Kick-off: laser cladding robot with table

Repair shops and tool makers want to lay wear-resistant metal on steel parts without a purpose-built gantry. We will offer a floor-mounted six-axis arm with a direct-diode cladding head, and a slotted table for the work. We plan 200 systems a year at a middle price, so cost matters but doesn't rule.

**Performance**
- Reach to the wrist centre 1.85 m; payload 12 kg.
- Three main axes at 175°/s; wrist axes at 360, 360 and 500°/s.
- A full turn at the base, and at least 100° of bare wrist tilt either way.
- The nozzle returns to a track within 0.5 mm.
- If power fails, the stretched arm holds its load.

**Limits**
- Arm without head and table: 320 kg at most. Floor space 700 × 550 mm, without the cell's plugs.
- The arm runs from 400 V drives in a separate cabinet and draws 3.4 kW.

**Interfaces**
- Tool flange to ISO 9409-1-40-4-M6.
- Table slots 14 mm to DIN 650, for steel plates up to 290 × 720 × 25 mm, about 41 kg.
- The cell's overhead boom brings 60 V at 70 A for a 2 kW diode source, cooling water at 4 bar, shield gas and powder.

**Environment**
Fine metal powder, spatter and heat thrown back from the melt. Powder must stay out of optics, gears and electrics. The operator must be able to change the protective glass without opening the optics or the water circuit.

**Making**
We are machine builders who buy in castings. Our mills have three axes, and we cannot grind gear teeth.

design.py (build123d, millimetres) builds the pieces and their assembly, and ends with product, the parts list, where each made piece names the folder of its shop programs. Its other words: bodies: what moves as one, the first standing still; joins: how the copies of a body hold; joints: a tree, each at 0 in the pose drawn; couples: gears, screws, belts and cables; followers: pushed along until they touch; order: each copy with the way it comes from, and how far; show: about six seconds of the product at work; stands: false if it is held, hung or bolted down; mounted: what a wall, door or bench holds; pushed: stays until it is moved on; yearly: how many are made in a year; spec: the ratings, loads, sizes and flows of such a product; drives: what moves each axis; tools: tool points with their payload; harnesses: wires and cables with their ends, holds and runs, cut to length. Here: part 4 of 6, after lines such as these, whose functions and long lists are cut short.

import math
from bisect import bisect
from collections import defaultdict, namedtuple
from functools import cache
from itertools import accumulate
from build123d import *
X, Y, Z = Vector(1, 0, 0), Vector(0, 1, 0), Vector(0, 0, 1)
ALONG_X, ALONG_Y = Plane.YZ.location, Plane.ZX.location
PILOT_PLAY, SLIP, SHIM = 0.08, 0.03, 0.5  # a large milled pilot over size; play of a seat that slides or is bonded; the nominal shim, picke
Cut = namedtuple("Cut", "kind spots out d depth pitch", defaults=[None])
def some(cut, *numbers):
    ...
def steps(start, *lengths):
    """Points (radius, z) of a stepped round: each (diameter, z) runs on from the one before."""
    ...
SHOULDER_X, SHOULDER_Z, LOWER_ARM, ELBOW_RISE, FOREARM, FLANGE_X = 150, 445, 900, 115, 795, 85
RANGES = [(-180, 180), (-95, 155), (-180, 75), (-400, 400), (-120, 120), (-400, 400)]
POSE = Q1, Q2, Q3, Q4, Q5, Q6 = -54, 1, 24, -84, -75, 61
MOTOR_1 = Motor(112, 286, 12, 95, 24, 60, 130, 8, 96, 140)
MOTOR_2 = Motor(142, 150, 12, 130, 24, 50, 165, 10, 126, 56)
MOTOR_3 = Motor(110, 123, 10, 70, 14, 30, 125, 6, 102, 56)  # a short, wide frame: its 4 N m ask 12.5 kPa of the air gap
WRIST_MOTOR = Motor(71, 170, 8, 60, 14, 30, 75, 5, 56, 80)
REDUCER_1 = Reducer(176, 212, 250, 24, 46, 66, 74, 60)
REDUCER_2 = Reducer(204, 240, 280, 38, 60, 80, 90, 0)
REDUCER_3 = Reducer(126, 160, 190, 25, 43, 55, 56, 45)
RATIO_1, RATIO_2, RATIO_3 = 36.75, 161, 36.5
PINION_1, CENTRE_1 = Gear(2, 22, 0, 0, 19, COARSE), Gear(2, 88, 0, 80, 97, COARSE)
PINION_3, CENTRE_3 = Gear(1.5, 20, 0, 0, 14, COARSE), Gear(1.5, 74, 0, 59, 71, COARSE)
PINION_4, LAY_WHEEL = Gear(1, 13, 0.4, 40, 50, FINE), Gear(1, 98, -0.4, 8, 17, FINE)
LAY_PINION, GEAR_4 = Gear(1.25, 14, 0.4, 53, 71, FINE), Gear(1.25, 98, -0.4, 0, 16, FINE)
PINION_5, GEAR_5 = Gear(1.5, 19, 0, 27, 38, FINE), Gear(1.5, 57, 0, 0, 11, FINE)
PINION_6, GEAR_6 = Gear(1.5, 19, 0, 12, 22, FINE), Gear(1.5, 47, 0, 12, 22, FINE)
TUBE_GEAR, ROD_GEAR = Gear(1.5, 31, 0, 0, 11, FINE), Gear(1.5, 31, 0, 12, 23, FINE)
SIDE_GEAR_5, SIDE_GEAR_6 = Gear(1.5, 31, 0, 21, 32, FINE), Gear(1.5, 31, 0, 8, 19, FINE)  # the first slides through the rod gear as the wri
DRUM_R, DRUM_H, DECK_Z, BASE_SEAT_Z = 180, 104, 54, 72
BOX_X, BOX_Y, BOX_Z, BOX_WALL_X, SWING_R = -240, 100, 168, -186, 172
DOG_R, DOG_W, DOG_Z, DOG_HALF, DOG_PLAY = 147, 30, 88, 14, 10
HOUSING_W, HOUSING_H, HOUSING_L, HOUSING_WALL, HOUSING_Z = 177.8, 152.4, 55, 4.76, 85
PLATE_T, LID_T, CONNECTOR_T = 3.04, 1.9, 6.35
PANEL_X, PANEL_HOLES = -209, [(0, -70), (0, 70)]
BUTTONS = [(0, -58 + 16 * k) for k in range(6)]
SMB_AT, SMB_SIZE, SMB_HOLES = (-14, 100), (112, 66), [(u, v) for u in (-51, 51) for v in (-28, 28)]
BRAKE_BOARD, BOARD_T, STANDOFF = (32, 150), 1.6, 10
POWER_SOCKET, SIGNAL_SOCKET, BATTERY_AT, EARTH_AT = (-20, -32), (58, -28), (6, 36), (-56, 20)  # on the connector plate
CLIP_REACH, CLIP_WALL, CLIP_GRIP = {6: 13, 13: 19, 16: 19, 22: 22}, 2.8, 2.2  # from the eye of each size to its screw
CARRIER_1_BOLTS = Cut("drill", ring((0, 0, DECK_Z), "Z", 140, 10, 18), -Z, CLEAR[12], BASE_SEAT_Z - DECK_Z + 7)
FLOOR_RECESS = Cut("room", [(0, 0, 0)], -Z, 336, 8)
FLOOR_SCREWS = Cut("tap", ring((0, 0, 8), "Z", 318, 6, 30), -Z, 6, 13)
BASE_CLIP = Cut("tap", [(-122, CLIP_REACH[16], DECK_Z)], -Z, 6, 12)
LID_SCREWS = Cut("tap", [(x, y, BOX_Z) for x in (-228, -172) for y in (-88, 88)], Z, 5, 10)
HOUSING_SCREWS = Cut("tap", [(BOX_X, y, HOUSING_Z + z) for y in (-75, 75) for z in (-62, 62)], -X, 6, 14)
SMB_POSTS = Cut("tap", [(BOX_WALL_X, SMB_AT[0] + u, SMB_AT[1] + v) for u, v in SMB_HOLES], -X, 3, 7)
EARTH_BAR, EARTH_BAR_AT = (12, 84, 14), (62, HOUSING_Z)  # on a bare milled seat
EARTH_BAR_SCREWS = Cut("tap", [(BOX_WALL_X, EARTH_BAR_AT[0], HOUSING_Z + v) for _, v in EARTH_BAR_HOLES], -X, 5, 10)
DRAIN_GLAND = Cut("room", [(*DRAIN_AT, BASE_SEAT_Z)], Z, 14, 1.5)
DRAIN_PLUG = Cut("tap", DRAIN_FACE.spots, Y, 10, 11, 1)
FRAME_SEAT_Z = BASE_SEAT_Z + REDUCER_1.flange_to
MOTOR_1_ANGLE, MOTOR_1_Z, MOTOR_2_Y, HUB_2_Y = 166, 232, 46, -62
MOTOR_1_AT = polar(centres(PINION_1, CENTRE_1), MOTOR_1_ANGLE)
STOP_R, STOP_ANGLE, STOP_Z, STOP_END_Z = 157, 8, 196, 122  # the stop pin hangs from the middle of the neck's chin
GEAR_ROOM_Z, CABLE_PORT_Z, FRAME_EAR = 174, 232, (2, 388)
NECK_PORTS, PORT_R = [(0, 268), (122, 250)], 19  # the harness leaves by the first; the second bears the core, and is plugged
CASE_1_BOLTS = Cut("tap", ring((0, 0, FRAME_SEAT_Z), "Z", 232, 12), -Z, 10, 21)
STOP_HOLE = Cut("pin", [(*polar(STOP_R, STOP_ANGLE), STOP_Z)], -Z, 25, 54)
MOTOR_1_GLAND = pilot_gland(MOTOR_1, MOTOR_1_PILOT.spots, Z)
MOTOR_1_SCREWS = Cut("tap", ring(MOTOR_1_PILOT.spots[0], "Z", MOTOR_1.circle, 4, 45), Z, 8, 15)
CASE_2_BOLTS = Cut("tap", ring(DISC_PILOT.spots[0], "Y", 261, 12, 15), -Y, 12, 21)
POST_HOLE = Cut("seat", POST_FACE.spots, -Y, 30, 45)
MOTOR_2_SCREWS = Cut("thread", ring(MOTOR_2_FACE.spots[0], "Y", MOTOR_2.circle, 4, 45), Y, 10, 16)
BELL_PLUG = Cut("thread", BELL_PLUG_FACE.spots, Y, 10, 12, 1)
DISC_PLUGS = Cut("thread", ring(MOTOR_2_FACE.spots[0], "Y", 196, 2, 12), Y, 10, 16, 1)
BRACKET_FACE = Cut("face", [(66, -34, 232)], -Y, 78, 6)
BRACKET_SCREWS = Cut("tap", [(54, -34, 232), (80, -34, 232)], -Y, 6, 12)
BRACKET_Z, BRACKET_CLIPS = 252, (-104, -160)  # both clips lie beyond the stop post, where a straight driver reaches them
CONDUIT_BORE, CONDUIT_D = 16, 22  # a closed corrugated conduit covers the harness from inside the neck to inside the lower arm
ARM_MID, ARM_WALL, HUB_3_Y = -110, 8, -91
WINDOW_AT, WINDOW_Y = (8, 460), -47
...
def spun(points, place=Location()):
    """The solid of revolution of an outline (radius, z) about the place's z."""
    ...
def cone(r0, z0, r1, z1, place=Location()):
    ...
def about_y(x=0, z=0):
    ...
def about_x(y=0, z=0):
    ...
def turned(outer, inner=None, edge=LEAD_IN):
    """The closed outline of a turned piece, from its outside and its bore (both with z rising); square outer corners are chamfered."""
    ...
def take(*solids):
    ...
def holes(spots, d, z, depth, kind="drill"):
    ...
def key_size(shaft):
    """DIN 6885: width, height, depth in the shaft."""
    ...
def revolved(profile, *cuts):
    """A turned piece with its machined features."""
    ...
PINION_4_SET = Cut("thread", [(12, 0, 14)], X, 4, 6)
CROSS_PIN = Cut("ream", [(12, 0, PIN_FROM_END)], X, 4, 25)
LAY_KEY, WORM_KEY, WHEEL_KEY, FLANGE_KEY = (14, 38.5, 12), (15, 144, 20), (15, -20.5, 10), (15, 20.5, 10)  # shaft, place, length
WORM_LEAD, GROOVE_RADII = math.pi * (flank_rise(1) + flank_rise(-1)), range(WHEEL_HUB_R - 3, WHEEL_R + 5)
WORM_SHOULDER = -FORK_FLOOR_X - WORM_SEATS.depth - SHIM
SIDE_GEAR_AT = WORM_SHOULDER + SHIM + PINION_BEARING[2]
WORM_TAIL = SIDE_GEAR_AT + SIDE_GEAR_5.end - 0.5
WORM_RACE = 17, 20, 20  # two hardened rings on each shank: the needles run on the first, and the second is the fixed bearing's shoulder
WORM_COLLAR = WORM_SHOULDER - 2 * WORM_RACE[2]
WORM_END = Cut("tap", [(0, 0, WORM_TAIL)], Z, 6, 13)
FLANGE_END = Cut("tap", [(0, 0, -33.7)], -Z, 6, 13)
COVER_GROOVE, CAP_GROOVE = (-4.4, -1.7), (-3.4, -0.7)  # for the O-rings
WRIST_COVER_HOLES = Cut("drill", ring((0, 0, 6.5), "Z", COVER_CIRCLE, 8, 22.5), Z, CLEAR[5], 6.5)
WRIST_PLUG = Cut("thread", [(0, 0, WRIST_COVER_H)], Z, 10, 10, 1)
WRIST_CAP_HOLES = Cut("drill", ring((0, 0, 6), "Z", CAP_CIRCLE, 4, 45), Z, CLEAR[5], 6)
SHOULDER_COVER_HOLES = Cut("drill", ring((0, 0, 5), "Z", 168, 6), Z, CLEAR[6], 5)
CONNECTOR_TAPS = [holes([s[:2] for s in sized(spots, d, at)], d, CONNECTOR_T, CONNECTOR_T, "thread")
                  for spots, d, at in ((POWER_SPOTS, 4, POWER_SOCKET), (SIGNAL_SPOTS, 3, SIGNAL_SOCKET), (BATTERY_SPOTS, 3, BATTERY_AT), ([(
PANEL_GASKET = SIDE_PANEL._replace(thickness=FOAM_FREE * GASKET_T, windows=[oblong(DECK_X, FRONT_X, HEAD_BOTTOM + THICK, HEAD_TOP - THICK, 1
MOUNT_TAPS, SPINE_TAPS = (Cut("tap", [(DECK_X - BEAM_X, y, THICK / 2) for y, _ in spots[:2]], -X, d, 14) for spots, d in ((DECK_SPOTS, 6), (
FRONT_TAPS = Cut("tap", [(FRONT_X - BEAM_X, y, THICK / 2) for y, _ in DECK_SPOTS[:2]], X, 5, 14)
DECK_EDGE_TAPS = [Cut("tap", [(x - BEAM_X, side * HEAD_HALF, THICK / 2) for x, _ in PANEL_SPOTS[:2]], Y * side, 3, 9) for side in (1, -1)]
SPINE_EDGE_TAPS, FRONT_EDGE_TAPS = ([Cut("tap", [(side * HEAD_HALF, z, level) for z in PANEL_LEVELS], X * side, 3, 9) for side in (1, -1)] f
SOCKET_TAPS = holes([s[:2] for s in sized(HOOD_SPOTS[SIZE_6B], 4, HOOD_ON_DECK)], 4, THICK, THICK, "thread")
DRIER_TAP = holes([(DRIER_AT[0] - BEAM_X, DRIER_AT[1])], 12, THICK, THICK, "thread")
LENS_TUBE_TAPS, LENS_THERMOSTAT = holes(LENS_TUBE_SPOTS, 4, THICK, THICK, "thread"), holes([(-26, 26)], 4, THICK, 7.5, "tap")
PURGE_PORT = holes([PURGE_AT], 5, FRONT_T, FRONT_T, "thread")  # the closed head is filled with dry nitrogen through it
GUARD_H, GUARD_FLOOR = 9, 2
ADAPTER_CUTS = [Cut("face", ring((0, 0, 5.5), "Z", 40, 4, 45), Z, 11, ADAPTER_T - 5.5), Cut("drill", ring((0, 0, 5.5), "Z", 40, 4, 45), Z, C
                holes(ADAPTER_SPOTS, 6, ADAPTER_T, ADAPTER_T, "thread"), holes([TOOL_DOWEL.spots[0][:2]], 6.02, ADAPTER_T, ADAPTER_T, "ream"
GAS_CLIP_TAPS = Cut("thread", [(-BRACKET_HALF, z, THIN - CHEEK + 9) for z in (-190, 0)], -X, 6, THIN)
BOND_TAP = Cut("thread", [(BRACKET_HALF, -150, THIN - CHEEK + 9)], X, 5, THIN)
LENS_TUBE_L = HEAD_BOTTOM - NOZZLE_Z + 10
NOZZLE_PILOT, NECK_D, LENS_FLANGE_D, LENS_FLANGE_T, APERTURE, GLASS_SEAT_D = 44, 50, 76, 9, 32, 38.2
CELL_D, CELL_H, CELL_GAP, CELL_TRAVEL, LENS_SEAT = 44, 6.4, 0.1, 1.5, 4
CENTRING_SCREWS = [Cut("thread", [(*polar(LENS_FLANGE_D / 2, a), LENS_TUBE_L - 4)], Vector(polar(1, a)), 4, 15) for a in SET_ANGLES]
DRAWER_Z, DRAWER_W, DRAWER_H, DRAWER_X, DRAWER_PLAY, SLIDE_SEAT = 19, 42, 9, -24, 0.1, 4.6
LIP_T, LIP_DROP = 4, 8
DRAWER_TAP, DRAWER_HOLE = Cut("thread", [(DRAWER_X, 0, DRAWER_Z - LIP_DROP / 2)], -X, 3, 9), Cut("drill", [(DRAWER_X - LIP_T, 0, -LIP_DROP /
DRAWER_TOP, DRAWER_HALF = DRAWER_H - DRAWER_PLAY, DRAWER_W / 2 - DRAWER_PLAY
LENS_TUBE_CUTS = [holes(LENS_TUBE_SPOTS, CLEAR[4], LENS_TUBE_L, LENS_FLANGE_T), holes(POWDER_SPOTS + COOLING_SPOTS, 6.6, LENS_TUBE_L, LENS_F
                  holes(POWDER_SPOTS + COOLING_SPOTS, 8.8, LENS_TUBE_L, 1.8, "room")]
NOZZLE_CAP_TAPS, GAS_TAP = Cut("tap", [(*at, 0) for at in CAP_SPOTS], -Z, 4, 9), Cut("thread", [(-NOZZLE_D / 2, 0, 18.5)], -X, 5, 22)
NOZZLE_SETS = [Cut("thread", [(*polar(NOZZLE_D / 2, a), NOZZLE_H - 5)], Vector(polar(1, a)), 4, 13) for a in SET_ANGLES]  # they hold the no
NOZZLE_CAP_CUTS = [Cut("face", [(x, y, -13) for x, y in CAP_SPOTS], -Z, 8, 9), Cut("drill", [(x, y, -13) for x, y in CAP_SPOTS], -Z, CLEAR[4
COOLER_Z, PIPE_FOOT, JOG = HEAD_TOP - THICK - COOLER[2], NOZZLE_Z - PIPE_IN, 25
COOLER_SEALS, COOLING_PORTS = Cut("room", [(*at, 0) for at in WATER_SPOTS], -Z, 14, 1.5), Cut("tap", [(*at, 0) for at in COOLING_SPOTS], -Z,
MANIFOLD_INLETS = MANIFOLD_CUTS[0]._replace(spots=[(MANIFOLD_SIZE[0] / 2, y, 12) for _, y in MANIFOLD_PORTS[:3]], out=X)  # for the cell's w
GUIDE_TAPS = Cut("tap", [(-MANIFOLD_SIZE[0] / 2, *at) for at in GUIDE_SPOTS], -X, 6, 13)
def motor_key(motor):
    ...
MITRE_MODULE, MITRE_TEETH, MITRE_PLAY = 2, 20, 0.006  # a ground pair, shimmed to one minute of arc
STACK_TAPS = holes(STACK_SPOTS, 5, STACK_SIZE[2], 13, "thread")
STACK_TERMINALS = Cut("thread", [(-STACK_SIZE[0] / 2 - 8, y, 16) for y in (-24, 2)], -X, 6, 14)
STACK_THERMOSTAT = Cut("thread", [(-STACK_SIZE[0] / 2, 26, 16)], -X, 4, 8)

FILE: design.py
def make_fitting(thread, stud, across, length):
    with BuildPart() as fitting:
        add(revolved(turned(steps(-stud, (thread, 0), (across - 1, length)))))
        with BuildSketch():
            RegularPolygon(across / 2, 6, major_radius=False)
        extrude(amount=length / 3)
        take(cone(0.28 * thread, -stud, 0.28 * thread, length))
    return fitting.part


COUPLING_H, GLAND_H = 46, 66
GLAND_THREAD = Cut("thread", [(0, 0, COUPLING_H)], Z, 22, 14, 1.5)


def make_cable_coupling():
    with BuildPart() as coupling:
        add(revolved(turned(steps(-9, (G_QUARTER[0], 0), (24, 32), (22, COUPLING_H)))))
        add(spun(turned(steps(0, (22, 26)), [(0, 0), (0, 14), (8, 14), (8, 26)]), Plane((0, 0, 18), z_dir=Y).location))  # the cell's plug comes from above
    return coupling.part


def make_cable_gland():
    """It covers the coupling's terminals and grips the three cables."""
    foot = COUPLING_H - GLAND_THREAD.depth
    return revolved(turned(steps(foot, (27, 52), (24, 54), (27, GLAND_H)), steps(foot, (GLAND_THREAD.d, COUPLING_H + 2), (0, GLAND_H))))


# ================================================================ where everything sits, and in which order it is fitted
def link_frames(q):
    base = Rot(0, 0, 180)
    frame = base * Rot(0, 0, q[0])
    lower = frame * Pos(SHOULDER_X, 0, SHOULDER_Z) * Rot(0, q[1], 0)
    elbow = lower * Pos(0, 0, LOWER_ARM) * Rot(0, q[2], 0)
    fore = elbow * Pos(0, 0, ELBOW_RISE) * Rot(q[3], 0, 0)
    wrist = fore * Pos(FOREARM, 0, 0)
    tilt = wrist * Rot(0, q[4], 0)
    return base, frame, lower, elbow, fore, wrist, tilt, tilt * Rot(q[5], 0, 0)


BASE, FRAME, LOWER, ELBOW, FORE, WRIST, TILT, HEAD = link_frames(POSE)
TABLE = Pos(TABLE_AT) * Rot(0, 0, TABLE_TURN)
FLIP = Rot(180, 0, 0)
places, bodies, joins, joints, couples, standard_parts = defaultdict(list), defaultdict(list, base=[]), [], [], [], {}
SCREW_NAMES = {"ISO4762": "Cap screw", "ISO7380": "Button screw", "ISO10642": "Countersunk screw", "ISO4026": "Set screw"}


def up(z, turn=0):
    return Pos(0, 0, z) * Rot(0, 0, turn)


def point(frame, at=(0, 0, 0)):
    return list((frame * Pos(at)).position)


def way(frame, direction=Z):
    return list((frame * Pos(direction)).position - frame.position)


def fit(name, link, *spots, side=1, travel=80, press=None, how="press"):
    """Places copies of a piece on a link and gives the step that brings them in along their own z."""
    copies = [f"{name}-{len(places[name]) + k + 1}" for k in range(len(spots))]
    places[name] += spots
    bodies[link] += copies
    joins.extend([copy, press, how] for copy in copies if press)
    return {"put": copies, "from": way(spots[0], Z * side), "travel": travel}


def together(*parts):
    return {**parts[0], "put": [copy for part in parts for copy in part["put"]]}


def group(name, work, direction, travel):
    return [{"group": name, "steps": work}, {"put": ["@" + name], "from": direction, "travel": travel}]


def led(step, frame, *moves):
    """The same step by way of several straight moves, from the place outward."""
    return {"put": step["put"], "path": [way(frame, move) for move in moves]}


def on(frame, cut, grip=0, reverse=False):
    """A place on each hole of a machined feature, grip above its mouth, or under its far end."""
    return [frame * Plane(spot, z_dir=cut.out).location * (up(-cut.depth) * FLIP if reverse else up(0)) * up(grip) for spot in cut.spots]


# Screws of reducers, motors, gears and buffers are grade 12.9. All steel screws go in with thread locker,
# which also seals those of motors 2 to 6 whose holes run through to the oil; no join says so
def screws(link, frame, cut, grip, length, standard="ISO4762", reverse=False, **more):
    name = f"{SCREW_NAMES[standard]} M{cut.d}x{length}"
    standard_parts[name] = {"bought": f"{standard} M{cut.d}x{length}", **more}
    return fit(name, link, *on(frame, cut, grip, reverse), travel=length + 4)


def bearing(name, place, outer, inner, side=1, travel=80):
    """outer and inner: the link and the copy that each ring is pressed into or onto."""
    return together(fit(name + " outer ring", outer[0], place, side=side, travel=travel, press=outer[1]), fit(name + " inner ring", inner[0], place, press=inner[1]))


def key(link, shaft_place, keyway, shaft):
    d, z, length = keyway
    width, height, sunk = key_size(d)
    return {**fit(f"Key {width}x{height}x{length}", link, shaft_place * Pos(d / 2 - sunk, 0, z), press=shaft), "from": way(shaft_place, X), "travel": 10}


def hinge(name, carrier, link, place, axis=Z, **more):
    joints.append({"name": name, "type": "hinge", "on": carrier, "moves": link, "at": point(place), "axis": way(place, axis), **more})


def geared(link, carrier, place, drive, ratio, between, axis=Z, **more):
    """A shaft on a hinge of its own that follows another joint."""
    hinge(link, carrier, link, place, axis)
    couples.append({"follows": link, "drive": drive, "ratio": ratio, "between": between, **more})


def meshed(gear, angle, at, other, other_at):
    """The angle at which the other gear meshes with a gear that stands at this angle."""
    line = math.degrees(math.atan2(other_at[1] - at[1], other_at[0] - at[0]))
    return line + 180 + (180 - (angle - line) * gear.teeth) / other.teeth


def motor_unit(name, motor, link, rotor_link, place, angle, keyed=True):
    unit = together(*[fit(f"{name} {part}", link, place) for part in ("case", "stator", "brake", "resolver")], fit(f"{name} rotor", rotor_link, place * up(0, angle)))
    work = [unit, fit(f"O-ring {motor.pilot}", link, place * up(-MOTOR_1_GLAND.depth / 2), side=-1)]
    return [*work, key(rotor_link, place * up(0, angle), motor_key(motor), unit["put"][-1])] if keyed else work


def oil_plugs(link, frame, cut):
    return [fit("Sealing ring", link, *on(frame, cut), travel=30), fit("Oil plug", link, *on(frame, cut, 1), travel=30)]


def clips(link, d, *spots, length=10):
    return [fit(f"P-clip {d}", link, *spots, travel=20), together(*[screws(link, spot, holes([(CLIP_REACH[d], 0)], 6, 0, 0), CLIP_GRIP, length, "ISO7380") for spot in spots])]


AXES = [f"axis {k + 1}" for k in range(6)]
LINKS = ["base", "frame", "lower arm", "elbow", "forearm", "tilt", "flange"]
for k, (axis_place, axis_way) in enumerate([(FRAME * up(FRAME_SEAT_Z), Z), (LOWER, Y), (ELBOW, Y), (FORE * Pos(FRONT_BEARING_X, 0, 0), X), (WRIST, Y), (HEAD, X)]):
    hinge(AXES[k], LINKS[k], LINKS[k + 1], axis_place, axis_way, range=[end - POSE[k] for end in RANGES[k]])


def build_axis_1():
    seat, fixed, motor = FRAME * up(BASE_SEAT_Z), BASE * up(BASE_SEAT_Z), FRAME * Pos(*MOTOR_1_AT, MOTOR_1_Z)
    angle = meshed(CENTRE_1, 0, (0, 0), PINION_1, MOTOR_1_AT)
    geared("centre gear 1", "frame", seat * up(CENTRE_1.start), "axis 1", RATIO_1, ["Reducer 1 centre gear-1", "Reducer 1 carrier-1"], unit=True)
    geared("rotor 1", "frame", motor, "centre gear 1", -CENTRE_1.teeth / PINION_1.teeth, ["Axis 1 pinion-1", "Reducer 1 centre gear-1"])
    turntable = [
        fit("Frame", "frame", FRAME),
        fit("Lip seal 60", "frame", FRAME * up(GEAR_ROOM_Z + 9.5) * FLIP, travel=100, press="Frame-1"),
        *group("reducer 1", [together(fit("Reducer 1 case", "frame", seat), fit("Reducer 1 carrier", "base", fixed), fit("Reducer 1 centre gear", "centre gear 1", seat)),
                             fit("O-ring 207", "frame", seat * up(REDUCER_1.flange_to + 6))], way(seat, -Z), 120),
        screws("frame", FRAME, CASE_1_BOLTS, 22, 40),
        fit("Base cable tube", "base", fixed, side=-1, travel=130, press="Reducer 1 carrier-1", how="glue"),
        fit("Stop pin", "frame", *on(FRAME, STOP_HOLE), press="Frame-1")]
    return [
        fit("Base", "base", BASE), fit("O-ring 10", "base", *on(BASE, DRAIN_GLAND, -0.75)), fit("Stop dog", "stop dog", BASE * up(DOG_Z + 0.05, STOP_ANGLE)),
        *group("turntable", turntable, way(seat), 150),
        screws("base", BASE, CARRIER_1_BOLTS._replace(d=12), 0, 35),
        *group("motor 1", [*motor_unit("Motor 1", MOTOR_1, "frame", "rotor 1", motor, angle),
                           fit("Axis 1 pinion", "rotor 1", motor * up(-81, angle), side=-1, press="Motor 1 rotor-1", how="glue")], way(motor), 100),
        led(screws("frame", FRAME, some(MOTOR_1_SCREWS, 0), MOTOR_1.flange, 25), FRAME, Z * 60, Y * 120),
        {**screws("frame", FRAME, some(MOTOR_1_SCREWS, 1, 2, 3), MOTOR_1.flange, 25), "travel": 400},
        *oil_plugs("base", BASE, DRAIN_PLUG), *oil_plugs("frame", FRAME, BELL_PLUG), *oil_plugs("frame", FRAME, DISC_PLUGS)]


def build_axis_2():
    axis = FRAME * about_y(SHOULDER_X, SHOULDER_Z)
    seat, motor = axis * up(HUB_2_Y), axis * up(MOTOR_2_Y)
    geared("rotor 2", "frame", motor, "axis 2", RATIO_2, ["Reducer 2 input gear-1", "Reducer 2 carrier-1"], unit=True)
    return [
        *group("reducer 2", [together(fit("Reducer 2 case", "frame", seat), fit("Reducer 2 carrier", "lower arm", LOWER * ALONG_Y * up(HUB_2_Y))),
                             fit("O-ring 235", "frame", seat * up(REDUCER_2.flange_to + 6))], way(seat, -Z), 120),
        screws("frame", FRAME, CASE_2_BOLTS, 22, 40),
        *group("motor 2", [*motor_unit("Motor 2", MOTOR_2, "frame", "rotor 2", motor, 0),
                           fit("Reducer 2 input gear", "rotor 2", seat, side=-1, press="Motor 2 rotor-1", how="glue")], way(motor), 100),
        screws("frame", FRAME, MOTOR_2_SCREWS, MOTOR_2.flange, 25),
        fit("Core plug", "frame", CORE_PLUG, travel=30, press="Frame-1"),
        {**fit("Cable bracket", "frame", FRAME * Pos(0, BRACKET_FACE.spots[0][1], BRACKET_Z)), "from": way(FRAME, -Y)},
        screws("frame", FRAME, BRACKET_SCREWS, PLATE_T, 12),
        fit("Stop sleeve", "frame", *on(FRAME, POST_HOLE)), fit("Stop post", "frame", *on(FRAME, POST_HOLE), travel=100, press="Frame-1"),
        {**fit("Lower arm", "lower arm", LOWER), "from": way(LOWER, -Y)},
        screws("lower arm", LOWER, CARRIER_2_BOLTS._replace(d=12), 0, 35),
        *[fit("Hole plug", "lower arm", *[LOWER * Plane(at, z_dir=out).location for at in ARM_PLUGS[k::2]], travel=14, press="Lower arm-1") for k, out in enumerate((-Y, Y))]]


LAY_TURN = meshed(GEAR_4, Q4, AXIS_4, LAY_PINION, LAY_AT)
WHEEL_TURNS = (Q5, Q5 + Q6 + 180 / MITRE_TEETH)  # the teeth of tube gear and rod gear then stand in line
WORM_TURNS = (-HYPOID_RATIO * WHEEL_TURNS[0], HYPOID_RATIO * WHEEL_TURNS[1])
TUBE_TURN = meshed(SIDE_GEAR_5, -WORM_TURNS[0], (WORM_Y, -HYPOID_OFFSET), TUBE_GEAR, (0, 0))
ROD_TURN = meshed(SIDE_GEAR_6, -WORM_TURNS[1], (-WORM_Y, -HYPOID_OFFSET), ROD_GEAR, (0, 0))


def build_elbow():
    seat, motor = ELBOW * ALONG_Y * up(HUB_3_Y), ELBOW * MOTOR_3_PLACE
    hub = LOWER * about_y(0, LOWER_ARM) * up(HUB_3_Y)
    angle = meshed(CENTRE_3, 0, (0, 0), PINION_3, MOTOR_3_AT[::-1]) - MOTOR_3_ANGLE
    geared("centre gear 3", "elbow", seat * up(CENTRE_3.start), "axis 3", RATIO_3, ["Reducer 3 centre gear-1", "Reducer 3 carrier-1"], unit=True)
    geared("rotor 3", "elbow", motor, "centre gear 3", -CENTRE_3.teeth / PINION_3.teeth, ["Axis 3 pinion-1", "Reducer 3 centre gear-1"])
    work = [
        fit("Elbow housing", "elbow", ELBOW),
        fit("Lip seal 45", "elbow", *on(ELBOW, SEAL_3_SEAT, -SEAL_3_SEAT.depth), travel=90, press="Elbow housing-1"),
        *group("reducer 3", [together(fit("Reducer 3 case", "elbow", seat), fit("Reducer 3 carrier", "lower arm", hub), fit("Reducer 3 centre gear", "centre gear 3", seat)),
                             fit("O-ring 155", "elbow", seat * up(REDUCER_3.flange_to + 6))], way(seat, -Z), 90),
        screws("elbow", ELBOW, CASE_3_BOLTS, 18, 35),
        fit("Elbow cable tube", "lower arm", hub, side=-1, travel=100, press="Reducer 3 carrier-1", how="glue"),
        fit("Buffer", "elbow", *on(ELBOW, BUFFER_3_SCREW)), screws("elbow", ELBOW, BUFFER_3_SCREW, 28, 45),
        *group("motor 3", [*motor_unit("Motor 3", MOTOR_3, "elbow", "rotor 3", motor, angle),
                           fit("Axis 3 pinion", "rotor 3", motor * up(-28, angle), side=-1, press="Motor 3 rotor-1", how="glue")], way(motor), 60),
        screws("elbow", ELBOW, MOTOR_3_SCREWS, MOTOR_3.flange, 20), *oil_plugs("elbow", ELBOW, BOSS_PLUG)]
    mates = [(LAY_WHEEL, LAY_TURN, LAY_AT, PINION_4, "layshaft", "Lay wheel-1"), (GEAR_5, Q4 + TUBE_TURN, AXIS_4, PINION_5, "drive tube", "Axis 5 gear-1"),
             (GEAR_6, Q4 + ROD_TURN, AXIS_4, PINION_6, "drive rod", "Axis 6 gear-1")]
    motors = []  # rotors 5 and 6 turn with axis 4 as well as with their own shafts; a couple names one drive
    for k, (at, (gear, turn, gear_at, pinion, drive, wheel)) in enumerate(zip(WRIST_MOTORS_AT, mates)):
        rotor, name, front = f"rotor {k + 4}", f"Axis {k + 4} pinion", ELBOW * about_x(*at) * up(MOTOR_X)
        angle = meshed(gear, turn, gear_at, pinion, at)
        geared(rotor, "elbow", front, drive, -gear.teeth / pinion.teeth, [name + "-1", wheel])
        unit = [*motor_unit("Wrist motor", WRIST_MOTOR, "elbow", rotor, front * FLIP, -angle, keyed=k > 0), fit(name, rotor, front * up(4, angle), press=f"Wrist motor rotor-{k + 1}", how="glue")]
        if not k:  # this pinion's set screw reaches down into the shaft's keyway
            unit.append(screws(rotor, front * up(4, angle), PINION_4_SET, 0, 8, "ISO4026"))
        aside, put = group(f"motor {k + 4}", unit, way(front, -Z), 58)
        fixing = screws("elbow", ELBOW, WRIST_MOTOR_SCREWS._replace(spots=WRIST_MOTOR_SCREWS.spots[4 * k:4 * k + 4]), WRIST_MOTOR.flange, 16, reverse=True)
        motors = [aside, led(put, ELBOW, X * -58, Y * 200), led(fixing, ELBOW, X * -200, Y * 200), *motors]
    work += [*motors, fit("Dowel 6x16", "elbow", *on(ELBOW, WALL_DOWELS, -8), travel=20, press="Elbow housing-1")]
    return [*group("elbow", work, way(seat), 80), screws("lower arm", LOWER, CARRIER_3_BOLTS._replace(d=10), 0, 30)]


def build_forearm():
    fixed, axis, lay = ELBOW * about_x(*AXIS_4), FORE * ALONG_X, ELBOW * about_x(*LAY_AT) * up(JOINT_X - 8, LAY_TURN)
    housing, forearm = ("elbow", "Forearm housing-1"), ("forearm", "Forearm-1")
    geared("layshaft", "elbow", lay, "axis 4", -GEAR_4.teeth / LAY_PINION.teeth, ["Layshaft-1", "Axis 4 gear-1"])
    front_gear, rod_gear, rod = axis * up(TUBE_GEAR_X, TUBE_TURN) * FLIP, axis * up(ROD_TO, ROD_TURN) * FLIP, axis * up(ROD_FROM, ROD_TURN)
    work = [
        fit("Forearm housing", "elbow", ELBOW, press="Elbow housing-1", how="glue"),  # on anaerobic flange sealant
        fit("Needle bearing 12", "elbow", ELBOW * about_x(*LAY_AT) * up(CHAMBER_X), side=-1, travel=90, press=housing[1]),
        bearing("Forearm bearing", fixed * up(CHAMBER_X), housing, forearm, -1, 90),
        bearing("Forearm bearing", fixed * up(FRONT_BEARING_X), housing, forearm),
        fit("Lip seal 90", "elbow", fixed * up(NOSE_X - 1) * FLIP, side=-1, press=housing[1]),
        *group("forearm tube", [fit("Forearm", "forearm", FORE),
                                fit("Seal track", "forearm", axis * up(FRONT_BEARING_X + 16), side=-1, travel=130, press=forearm[1])], way(axis), 140),
        fit("Shim 80", "forearm", axis * up(CHAMBER_X - SHIM), side=-1),
        bearing("Tube bearing", axis * up(TAIL_X), forearm, ("drive tube", "Axis 5 gear-1"), -1),
        fit("Shim 37", "forearm", axis * up(FRONT_FLOOR_X)), fit("Wave washer", "forearm", axis * up(TUBE_BEARING_X - WAVE_WASHER[3])),
        bearing("Tube bearing", axis * up(TUBE_BEARING_X), ("forearm", None), ("drive tube", "Tube gear-1")),
        fit("Lip seal 30", "forearm", axis * up(TUBE_SEAL_X), press=forearm[1]),
        fit("Axis 4 gear", "forearm", axis * up(TAIL_X - GEAR_4.end), side=-1, press=forearm[1], how="glue"),  # on anaerobic flange sealant
        screws("forearm", FORE, GEAR_4_SCREWS, GEAR_4.end, 30),
        fit("Lip seal 30", "forearm", axis * up(TAIL_X - GEAR_4.end + TUBE_SEAL_SEAT.depth) * FLIP, press="Axis 4 gear-1"),
        *group("layshaft", [fit("Layshaft", "layshaft", lay), key("layshaft", lay, LAY_KEY, "Layshaft-1"),
                            fit("Lay wheel", "layshaft", lay * up(30), side=-1, press="Layshaft-1"),
                            bearing("Layshaft bearing", lay * up(2), ("elbow", "Elbow housing-1"), ("layshaft", "Layshaft-1"), -1)], way(lay, -Z), 100),
        *group("drive tube", [fit("Tube gear", "drive tube", front_gear), fit("Rod seal", "drive tube", front_gear * up(CUP_DEPTH) * FLIP, press="Tube gear-1"),
                              fit("Rod needle bearing", "drive tube", front_gear, side=-1, press="Tube gear-1"),
                              fit("Drive tube", "drive tube", axis * up(TUBE_FROM), side=-1, press="Tube gear-1")], way(axis), 460),
        fit("Axis 5 gear", "drive tube", axis * up(GEAR_5_X, TUBE_TURN), side=-1, travel=120, press="Drive tube-1"),
        fit("Rod seal", "drive tube", axis * up(GEAR_5_X + CUP_DEPTH) * FLIP, press="Axis 5 gear-1"),
        fit("Rod needle bearing", "drive tube", axis * up(GEAR_5_X), side=-1, press="Axis 5 gear-1"),
        fit("Thrust washer", "drive rod", axis * up(TUBE_GEAR_X + 0.1)),
        *group("drive rod", [fit("Drive rod", "drive rod", rod), fit("Rod gear", "drive rod", rod_gear, side=-1),
                             fit("Dowel 4x24", "drive rod", *on(rod_gear, CROSS_PIN, -24), travel=26, press="Drive rod-1")], way(axis), 570),
        fit("Thrust washer", "drive rod", axis * up(GEAR_5_X - 2), side=-1),
        fit("Axis 6 gear", "drive rod", rod, side=-1),
        fit("Dowel 4x24", "drive rod", *on(rod, CROSS_PIN, -24), travel=26, press="Drive rod-1"),
        *oil_plugs("elbow", ELBOW, CHAMBER_PLUG), *oil_plugs("elbow", ELBOW, CHAMBER_DRAIN)]
    bolts = [led(screws("elbow", ELBOW, some(JOINT_BOLTS, *which), JOINT_X - WALL_X, 30), ELBOW, X * -back, Y * 200) for which, back in (((0, 1, 2, 3), 36), ((4, 5), 212))]
    return [*group("forearm", work, way(axis), 70), *bolts, screws("elbow", ELBOW, EAR_BOLTS, EAR_X - JOINT_X, 30)]

def build_wrist():
    across, tilt_axis, flange = WRIST * ALONG_Y, TILT * Plane((0, 0, 0), x_dir=X, z_dir=Y).location, HEAD * ALONG_X
    tilt_wheel, turn_wheel = (WRIST * Rot(0, turn, 0) * Plane((0, 0, 0), x_dir=-X, z_dir=inward).location for turn, inward in zip(WHEEL_TURNS, (-Y, Y)))
    fork, housing, wheel, shaft = ("forearm", "Wrist fork-1"), ("tilt", "Tilt housing-1"), ("turn wheel", "Turn hypoid wheel-1"), ("flange", "Flange shaft-1")
    cover, cap = across * up(FORK_TOP), across * up(FORK_BOTTOM) * FLIP
    geared("turn wheel", "forearm", turn_wheel, "axis 6", 1, ["Mitre gear-1", "Mitre gear-2"])  # it turns by axis 5 plus axis 6
    tilting = [
        fit("Tilt housing", "tilt", tilt_axis),
        *group("turn wheel", [fit("Turn hypoid wheel", "turn wheel", turn_wheel), fit("Shim 25", "turn wheel", across * up(-MITRE_SEAT - 15 - SHIM)),
                              bearing("Tilt bearing", across * up(-MITRE_SEAT - 15), housing, wheel),
                              fit("Shim 15", "turn wheel", turn_wheel * up(-MITRE_SEAT)), key("turn wheel", turn_wheel, WHEEL_KEY, wheel[1]),
                              fit("Mitre gear", "turn wheel", turn_wheel * FLIP, side=-1, press=wheel[1])], way(across, -Z), 60),
        fit("Mitre gear", "flange", flange, press=shaft[1]),
        bearing("Flange bearing", flange * up(MITRE_SEAT), housing, shaft),
        fit("Lip seal 35", "tilt", flange * up(43.5) * FLIP, side=-1, press=housing[1])]
    work = [
        fit("Wrist fork", "forearm", WRIST),
        fit("Slim lip seal 100", "forearm", across * up(7 - SEAL_Y) * FLIP, side=-1, travel=150, press=fork[1]),
        *group("tilt", tilting, way(across), 200),
        fit("Lip seal 100", "forearm", across * up(SEAL_Y - 8), travel=100, press=fork[1]),
        *group("flange shaft", [fit("Flange shaft", "flange", flange), fit("Shim 15", "flange", flange * up(MITRE_SEAT - SHIM), side=-1),
                                key("flange", flange, FLANGE_KEY, shaft[1])], way(flange), 110),
        fit("Flange spacer", "flange", flange * up(-25), side=-1, travel=90),
        bearing("Tail bearing", flange * up(-34), housing, shaft, -1, 60),
        fit("End washer", "flange", flange * up(-34) * FLIP, travel=50), screws("flange", flange, FLANGE_END, 3.3, 12, "ISO7380"),
        fit("Sealing cap", "tilt", flange * up(-42) * FLIP, travel=40, press=housing[1]),
        fit("Tilt hypoid wheel", "tilt", tilt_wheel, side=-1),
        screws("tilt", tilt_axis, WHEEL_SCREWS, TILT_WHEEL_BACK - WHEEL_SEAT_Y, 16, "ISO10642"),
        bearing("Tilt bearing", across * up(TRUNNION_Y - 15), ("forearm", "Wrist cover-1"), housing), fit("Shim 37", "forearm", across * up(TRUNNION_Y)),
        *group("wrist cover", [fit("Wrist cover", "forearm", cover), fit("O-ring 113", "forearm", cover * up(sum(COVER_GROOVE) / 2), side=-1)], way(cover), 60),
        screws("forearm", WRIST, FORK_SCREWS, WRIST_COVER_HOLES.depth, 14), *oil_plugs("forearm", cover, WRIST_PLUG), *oil_plugs("forearm", WRIST, FORK_PLUG),
        # The double-row bearing holds the turn wheel's shaft square in the fork, and so makes it the second trunnion of axis 5.
        # This shim is picked 0.1 over its gap: cover and cap spring by that much, and the fork grows only 0.07 more than its shafts at 40 K warmer.
        bearing("Wheel bearing", across * up(-TRUNNION_Y), fork, wheel, -1), fit("Shim 42", "forearm", across * up(-TRUNNION_Y) * FLIP),
        *group("wrist cap", [fit("Wrist cap", "forearm", cap), fit("O-ring 49", "forearm", cap * up(sum(CAP_GROOVE) / 2), side=-1)], way(cap), 40),
        screws("forearm", WRIST, CAP_SCREWS, WRIST_CAP_HOLES.depth, 14, "ISO7380")]
    trains = [("Tilt", 1, "axis 5", "drive tube", "Tube gear-1", SIDE_GEAR_5.teeth / TUBE_GEAR.teeth), ("Turn", -1, "turn wheel", "drive rod", "Rod gear-1", SIDE_GEAR_6.teeth / ROD_GEAR.teeth)]
    gears, proud = [], PINION_BEARING[2] - WORM_SEATS.depth
    for turn, (name, hand, drive, centre_link, centre_gear, ratio) in zip(WORM_TURNS, trains):
        link, copy = name.lower() + " pinion", name + " hypoid pinion-1"
        pinion = WRIST * Plane((0, hand * WORM_Y, -HYPOID_OFFSET), x_dir=Y, z_dir=-X).location * up(0, turn)
        geared(link, "forearm", pinion * up(WORM_SHOULDER + SHIM), drive, hand * HYPOID_RATIO, [copy, name + " hypoid wheel-1"], -Z)
        geared(centre_link, "forearm", FORE * ALONG_X * up(WRIST_X), link, -ratio, [centre_gear, name + " side gear-1"])
        races = [fit("Needle race", link, pinion * up(WORM_COLLAR + k * WORM_RACE[2]), press=copy, travel=110) for k in range(2)]
        built, put = group(link, [fit(name + " hypoid pinion", link, pinion), *races], way(pinion), 140)
        work += [fit("Needle bearing 20", "forearm", pinion * up(70), press=fork[1], travel=110), built,
                 {**led(put, pinion, Z * 2 * WORM_LEAD, Z * 140), "lead": hand * WORM_LEAD, "at": point(pinion)},
                 fit("Shim 15", link, pinion * up(WORM_SHOULDER)), bearing("Pinion bearing", pinion * up(WORM_SHOULDER + SHIM), fork, (link, copy)),
                 led(key(link, pinion, WORM_KEY, copy), pinion, X * 4, Z * 60)]
        gears += [fit(name + " side gear", link, pinion * up(SIDE_GEAR_AT)), fit("End washer", link, pinion * up(WORM_TAIL + 0.5)), screws(link, pinion, WORM_END, 3.5, 12, "ISO7380")]
    work += [fit("Keeper washer", "forearm", *on(WRIST, KEEPER_SCREWS, proud)), screws("forearm", WRIST, KEEPER_SCREWS, 3 + proud, 12, "ISO7380"), *gears]
    return [fit("Wrist O-ring", "forearm", FORE * ALONG_X * up(WRIST_X - 1.5)), fit("Dowel 6x16", "forearm", *on(FORE, WRIST_DOWELS, -8), travel=20, press="Forearm-1"),
            *group("wrist", work, way(WRIST, X), 70), {**screws("forearm", WRIST, FORK_BOLTS, 15, 30), "travel": 90}]


BEAM, HEAD_BRACKET = HEAD * Pos(BEAM_X, 0, 0), HEAD * ALONG_X * up(BRACKET_X)
HOOD = HEAD * Pos(*HOOD_AT, HEAD_TOP)
STACK = BEAM * up(COOLER_Z - STACK_SIZE[2])
NOZZLE = BEAM * up(NOZZLE_Z - NOZZLE_H)
WATER_ELBOWS = [BEAM * Pos(x, y, HEAD_TOP - THICK) * up(0, turn) for (x, y), turn in zip(WATER_SPOTS, (-48, -40))]
PORTS = [ELBOW * MANIFOLD * Pos(x, y, MANIFOLD_SIZE[2]) for x, y in MANIFOLD_PORTS]
GUIDE = ELBOW * MANIFOLD * ALONG_X * up(-MANIFOLD_SIZE[0] / 2 - GUIDE_FOOT)
GAS_CLIPS_AT = [HEAD_BRACKET * Plane(spot, x_dir=-Z, z_dir=-X).location * Pos(-CLIP_REACH[6], 0, 0) for spot in GAS_CLIP_TAPS.spots]
GAS_PORT = on(NOZZLE, GAS_TAP)[0]
BOND_SCREW = screws("flange", HEAD_BRACKET, BOND_TAP, 1.6, 8)


def build_head():
    """The head is built, aligned and closed on the bench, its plates bedded on sealant; two dowels and four screws from behind then hold it on the wrist."""
    axis, roof, floor, tube = HEAD * ALONG_X, BEAM * up(HEAD_TOP - THICK), BEAM * up(HEAD_BOTTOM), BEAM * up(HEAD_BOTTOM - LENS_TUBE_L)
    adapter, spine, front, cooler, side = axis * up(FLANGE_X), axis * up(SPINE_X), axis * up(FRONT_X), BEAM * up(COOLER_Z), HEAD * Plane.XZ.location
    pipes = [BEAM * Plane((*foot, PIPE_FOOT), x_dir=Vector(inlet) - Vector(foot), z_dir=Z).location for foot, inlet in zip(POWDER_SPOTS, POWDER_INLETS)]
    joins.extend([[plate, deck, "glue"] for plate in ("Head spine-1", "Head front-1") for deck in ("Head roof-1", "Head floor-1")])
    top = [
        fit("Water block", "flange", cooler, press="Head roof-1", how="glue"), fit("Pipe socket", "flange", *on(cooler, COOLING_PORTS)), fit("Head roof", "flange", roof),
        fit("O-ring 10", "flange", *on(cooler, COOLER_SEALS, -0.75)), fit("Diode stack", "flange", STACK, side=-1), screws("flange", STACK, STACK_TAPS, COOLER[2] + THICK, 55),
        fit("Water elbow", "flange", *WATER_ELBOWS),
        fit("Powder pipe", "flange", *pipes, side=-1, press="Water block-1", how="glue"),
        fit("Powder inlet", "flange", *[cooler * Pos(*at, COOLER[2] / 2) for at in POWDER_INLETS], press="Water block-1", how="glue"),
        fit("Head socket", "flange", HOOD), screws("flange", roof, SOCKET_TAPS, 4, 12),
        fit("Thermostat", "flange", *on(STACK, STACK_THERMOSTAT)), screws("flange", STACK, STACK_TERMINALS, 2.5, 12)]
    bottom = [
        fit("Lens tube", "flange", tube), fit("Lens cell", "flange", floor * up(-CELL_GAP)), *[screws("flange", tube, cut, 0, 16, "ISO4026") for cut in CENTRING_SCREWS],
        fit("Focus lens", "flange", floor * up(-CELL_GAP - LENS_SEAT), press="Lens cell-1", how="glue"), fit("O-ring 39", "flange", floor * up(-0.6)),
        fit("O-ring 6", "flange", *on(tube, LENS_TUBE_CUTS[2], -0.9)),
        fit("Head floor", "flange", floor), screws("flange", floor, LENS_TUBE_TAPS, LENS_FLANGE_T, 20, reverse=True), fit("Thermostat", "flange", *on(floor, LENS_THERMOSTAT))]
    nozzle = [
        fit("Nozzle body", "flange", NOZZLE), fit("Nozzle jacket", "flange", NOZZLE, side=-1, press="Nozzle body-1", how="solder"),
        fit("Water pipe", "flange", *[BEAM * Pos(*at, PIPE_FOOT) for at in COOLING_SPOTS], press="Nozzle body-1", how="solder"),
        fit("Nozzle cap", "flange", NOZZLE, side=-1), screws("flange", NOZZLE, NOZZLE_CAP_TAPS, NOZZLE_CAP_CUTS[1].depth, 20), fit("Gas fitting", "flange", GAS_PORT)]
    glass = tube * up(DRAWER_Z + DRAWER_TOP - SLIDE_SEAT)
    drawer = [fit("Slide drawer", "flange", tube * up(DRAWER_Z)), fit("Cover slide", "flange", glass), fit("O-ring 34", "flange", glass * up(3.85))]
    head = [
        fit("Head spine", "flange", spine),
        *group("head top", top, way(axis), 60), screws("flange", roof, SPINE_TAPS, THICK, 25, "ISO10642"),
        *group("head bottom", bottom, way(HEAD, -Z), 80), screws("flange", floor, SPINE_TAPS, THICK, 25, "ISO10642"),
        *group("nozzle", nozzle, way(HEAD, -Z), 310), *[screws("flange", NOZZLE, cut, -1, 12, "ISO4026") for cut in NOZZLE_SETS],
        *group("drawer", drawer, way(HEAD, -X), 55), screws("flange", tube, DRAWER_TAP, LIP_T, 10),
        fit("Head front", "flange", front), *[screws("flange", deck, FRONT_TAPS, FRONT_T, 20, "ISO10642") for deck in (roof, floor)],
        fit("Panel gasket", "flange", side * up(-HEAD_HALF - PANEL_GASKET.thickness), side=-1, travel=10), fit("Panel gasket", "flange", side * up(HEAD_HALF), travel=10),
        fit("Head side panel", "flange", side * up(-HEAD_W / 2), side=-1, travel=10), fit("Head side panel", "flange", side * up(HEAD_W / 2 - PANEL_T), travel=10),
        *[screws("flange", plate, cut, PANEL_T + GASKET_T, 10, "ISO7380", finish="stainless steel")
          for plate, cuts in ((roof, DECK_EDGE_TAPS), (floor, DECK_EDGE_TAPS), (spine, SPINE_EDGE_TAPS), (front, FRONT_EDGE_TAPS)) for cut in cuts],
        fit("Drier", "flange", *on(roof, DRIER_TAP)), screws("flange", front, PURGE_PORT, 0, 6, "ISO7380", finish="stainless steel")]
    inlets = on(ELBOW * MANIFOLD, MANIFOLD_INLETS)
    guide = [fit("Hose guide", "elbow", GUIDE), fit("Compression limiter", "elbow", *[GUIDE * Pos(at) for at in GUIDE_SPOTS], side=-1, travel=20, press="Hose guide-1")]
    manifold = [fit("Hose manifold", "elbow", ELBOW * MANIFOLD), fit("Gas port fitting", "elbow", inlets[2]), fit("Hose fitting", "elbow", *inlets[:2]),
                *group("guide", guide, way(GUIDE, -Z), 80), screws("elbow", ELBOW * MANIFOLD, GUIDE_TAPS, GUIDE_FOOT, 20)]
    return [
        fit("Dowel 6x16", "flange", *on(axis, TOOL_DOWEL, -7), press="Flange shaft-1"),
        *group("adapter", [fit("Tool adapter", "flange", adapter), fit("Dowel 6x24", "flange", *on(adapter, ADAPTER_CUTS[4], -10), press="Tool adapter-1")], way(axis), 40),
        screws("flange", axis, TOOL_SCREWS, 5.5, 16),
        fit("Head bracket", "flange", HEAD_BRACKET), screws("flange", adapter, ADAPTER_CUTS[2], THIN, 20, "ISO10642"),
        *group("head", head, way(axis), 40), *[screws("flange", deck, MOUNT_TAPS, THICK + THIN, 30) for deck in (roof, floor)],
        fit("Heavy-duty hood", "flange", HOOD * up(29), press="Head socket-1", how="snap"),
        *clips("flange", 6, *GAS_CLIPS_AT, length=8), fit("Toothed washer", "flange", *on(HEAD_BRACKET, BOND_TAP, 1), travel=12), BOND_SCREW,
        *group("manifold", manifold, way(ELBOW * MANIFOLD), 80), screws("elbow", ELBOW, MANIFOLD_SCREWS, MANIFOLD_GRIP, 35),
        fit("Cable coupling", "elbow", PORTS[3] * up(0, 180)), fit("Cable gland", "elbow", PORTS[3]), fit("Hose fitting", "elbow", *PORTS[:2]), fit("Gas port fitting", "elbow", PORTS[2])]


REAR = BASE * Plane((BOX_X - HOUSING_L, 0, HOUSING_Z), x_dir=-Y, z_dir=-X).location
SMB = BASE * Plane((BOX_WALL_X - STANDOFF, *SMB_AT), x_dir=-Y, z_dir=-X).location
LID = BASE * Pos(PANEL_X, 0, BOX_Z)
BASE_CLIP_AT = BASE * Plane((BASE_CLIP.spots[0][0], 0, DECK_Z), x_dir=Y, z_dir=-Z).location
FRAME_CLIPS_AT = [FRAME * Pos(0, y, BRACKET_Z + PLATE_T) for y in BRACKET_CLIPS]
WINDOW = LOWER * about_y(*WINDOW_AT) * up(WINDOW_Y)
ELBOW_CLIP_AT = ELBOW * about_y(*CLIP_POST) * up(CLIP_POST_H, 180) * Pos(-CLIP_REACH[13], 0, 0)
BUSH = FRAME * about_y(8, CABLE_PORT_Z) * up(57)
NECK_BUSH, CORE_PLUG = [FRAME * about_y(*at) * up(-15) * FLIP for at in NECK_PORTS]
BAR = BASE * Plane((BOX_WALL_X, *EARTH_BAR_AT), x_dir=-Y, z_dir=-X).location
EARTH_SCREW = screws("base", REAR, CONNECTOR_TAPS[3], 1.6, 8, reverse=True)
ARM_EARTH_SCREW = screws("lower arm", LOWER, ARM_EARTH, 1.6, 16, reverse=True)


def build_electrics():  # lid, connector housing, floor plate and hub covers are bedded on sealant
    shoulder, hub = LOWER * ALONG_Y * up(HUB_2_RIM.spots[0][1]) * FLIP, LOWER * about_y(0, LOWER_ARM) * up(HUB_3_RIM.spots[0][1]) * FLIP
    posts = holes(PANEL_HOLES, 3, 0, STANDOFF)
    panel = [
        fit("Base lid", "base", LID), fit("Button cap", "base", *[LID * Pos(at) for at in BUTTONS], press="Base lid-1", how="snap"),
        fit("Spacer M3", "base", *on(LID, posts, -STANDOFF), side=-1),
        fit("Button guard", "base", LID * up(LID_T)), screws("base", LID, posts, LID_T + GUARD_FLOOR, 8, "ISO7380"),
        fit("Brake release board", "base", LID * up(-STANDOFF - BOARD_T), side=-1), screws("base", LID, posts, BOARD_T, 6, "ISO7380", True)]
    plate = [
        fit("Connector plate", "base", REAR),
        fit("Power socket", "base", REAR * Pos(*POWER_SOCKET, CONNECTOR_T) * up(0, 90)), screws("base", REAR, CONNECTOR_TAPS[0], 4, 10),
        fit("Signal socket", "base", REAR * Pos(*SIGNAL_SOCKET, CONNECTOR_T)), screws("base", REAR, CONNECTOR_TAPS[1], 3, 8, "ISO7380"),
        fit("Battery", "base", REAR * Pos(*BATTERY_AT, CONNECTOR_T)), screws("base", REAR, CONNECTOR_TAPS[2], 3, 8, "ISO7380"),
        fit("Toothed washer", "base", *on(REAR, CONNECTOR_TAPS[3], 1, True), travel=12), EARTH_SCREW]
    return [
        fit("Standoff M3", "base", *on(BASE, SMB_POSTS)), fit("Measurement board", "base", SMB), screws("base", BASE, SMB_POSTS, STANDOFF + BOARD_T, 6, "ISO7380"),
        fit("Earth bar", "base", BAR), screws("base", BASE, EARTH_BAR_SCREWS, 4, 12, "ISO7380"),
        *group("brake panel", panel, way(LID), 40), screws("base", BASE, LID_SCREWS, LID_T, 10, "ISO7380"),
        fit("Cover pillar", "elbow", *on(ELBOW, some(POST_TAPS, 0)), travel=30), fit("Short pillar", "elbow", *on(ELBOW, PILLAR_BOSS_TAP), travel=30),
        fit("Clip post", "elbow", ELBOW * about_y(*CLIP_POST), travel=130), *clips("elbow", 13, ELBOW_CLIP_AT),
        *clips("base", 16, BASE_CLIP_AT), *clips("frame", CONDUIT_D, *FRAME_CLIPS_AT, length=14),
        fit("Lock nut M6", "frame", *[at * Pos(CLIP_REACH[CONDUIT_D], 0, -PLATE_T) * FLIP for at in FRAME_CLIPS_AT], travel=12),
        fit("Split bush", "frame", BUSH, press="Frame-1"), fit("Neck bush", "frame", NECK_BUSH, travel=21, press="Frame-1"),
        fit("Toothed washer", "lower arm", *on(LOWER, ARM_EARTH, 1, True), travel=90), {**ARM_EARTH_SCREW, "travel": 90},
        *group("shoulder cover", [fit("Shoulder cover", "lower arm", shoulder), fit("Grommet", "lower arm", shoulder, press="Shoulder cover-1", how="snap")], way(shoulder), 30),
        screws("lower arm", LOWER, HUB_2_SCREWS, SHOULDER_COVER_HOLES.depth, 16),
        fit("Window cover", "lower arm", WINDOW), screws("lower arm", LOWER, WINDOW_SCREWS, 4, 14, "ISO7380"),
        fit("Connector housing", "base", REAR * up(-HOUSING_L)), *group("connector plate", plate, way(REAR), 50),
        screws("base", BASE, HOUSING_SCREWS, HOUSING_L + CONNECTOR_T, 70),
        fit("Floor plate", "base", BASE * up(FLOOR_RECESS.depth - LID_T), side=-1), screws("base", BASE, FLOOR_SCREWS, LID_T, 12, "ISO7380"),
        fit("Hub cover", "lower arm", hub), screws("lower arm", LOWER, HUB_3_SCREWS, PLATE_T, 10, "ISO7380"),
        fit("Cover gasket", "elbow", ELBOW * ALONG_Y, travel=140), fit("Shim 6", "elbow", *on(ELBOW, RIM_TAPS), side=-1, travel=10),
        {**fit("Sealing tape", "elbow", ELBOW, travel=130, press="Forearm housing-1", how="glue"), "from": way(ELBOW, Y)},
        {**fit("Elbow cover", "elbow", ELBOW, travel=140), "from": way(ELBOW, Y)},
        screws("elbow", ELBOW, PILLAR_HOLES._replace(d=6), 0, 16), screws("elbow", ELBOW, RIM_TAPS, GASKET_T - RIM_SEAT_Y, 50),
        screws("elbow", ELBOW, CHEEK_SCREWS, 0, 8, "ISO7380")]


order = [*build_axis_1(), *build_axis_2(), *build_elbow(), *build_forearm(), *build_wrist(), *build_electrics(), *build_head(),
         {**fit("Table", "base", TABLE), "from": [-1, 0, 0]}, screws("base", TABLE, TABLE_EARTH, 0, 12),
         fit("Work plate", "base", TABLE * Pos(*WORK_AT, TABLE_H), press="Table-1", how="rests")]
hinge("stop dog", "base", "stop dog", BASE * up(DOG_Z), range=[-DOG_PLAY, DOG_PLAY])  # it lies in its track; the frame's skirt keeps it in


# ================================================================ wiring
# The controller stands in a cabinet of its own, whose stop button cuts its six drives; its cables plug into the connector plate.
# 400 V three-phase from each drive, 1.6 to 9.5 A: power socket pins 1 to 18, AWG16 to AWG22 to each motor. Pins 19 to 28 stay empty and part them from the 24 V.
# Earth: the socket's leading contact to a bar on the base, and from there a wire each to connector plate, lower arm and every motor.
# 24 V 2.3 A for the brakes, fused at 3.15 A in the cabinet, and the controller's release line: power socket pins 29 to 31, brake release board, a pair to each motor.
# 24 V 0.3 A, fused at 1 A, and RS-422: signal socket to the measurement board, which has a 7.2 V battery and three screened twisted pairs to each resolver.
# Each screen ends on its motor's earthed case, and through a capacitor on the board's ground.
# 60 V 70 A for the diode stack, its cooling water and the shield gas: from the cell's overhead boom to the manifold beside the elbow's nose, then through the eye to the head.
# The boom also brings the powder hoses straight to the head. Boom, chiller, powder feeder and diode supply belong to the cell
# 24 V pilot loop of the diode supply: it opens, and stops the laser, when stack or lens runs hot or the hood is lifted. The hood's earth contact bonds the head.
LINK_NETS, BRAKE_FEED_NETS = ["+24V", "GND", "SDO_P", "SDO_N", "SDI_P", "SDI_N"], ["+24V_BRAKE", "0V", "RELEASE"]
CORE_COLOURS = ["white", "brown", "green", "yellow", "grey", "pink", "black"]
MOTORS = [(MOTOR_1, "Motor 1 case", 0, 6.3, "AWG18"), (MOTOR_2, "Motor 2 case", 0, 9.5, "AWG16"), (MOTOR_3, "Motor 3 case", 0, 3, "AWG20"),
          *[(WRIST_MOTOR, "Wrist motor case", k, 1.6, "AWG22") for k in range(3)]]


def resolver_nets(axis):
    return [f"X{axis}_P", f"X{axis}_N", f"Y{axis}_P", f"Y{axis}_N", f"EXC{1 if axis < 4 else 2}", "GND", "SCREEN"]


def plug(copy, by, frame, at, out, **more):
    return {"on": copy, "by": by, "at": point(frame, at), "out": way(frame, out), **more}


def hold(frame, at, along, **how):
    return {**how, "at": point(frame, at), "along": way(frame, Vector(along).normalized())}


def via(frame, *spots):
    return [point(frame, spot) for spot in spots]
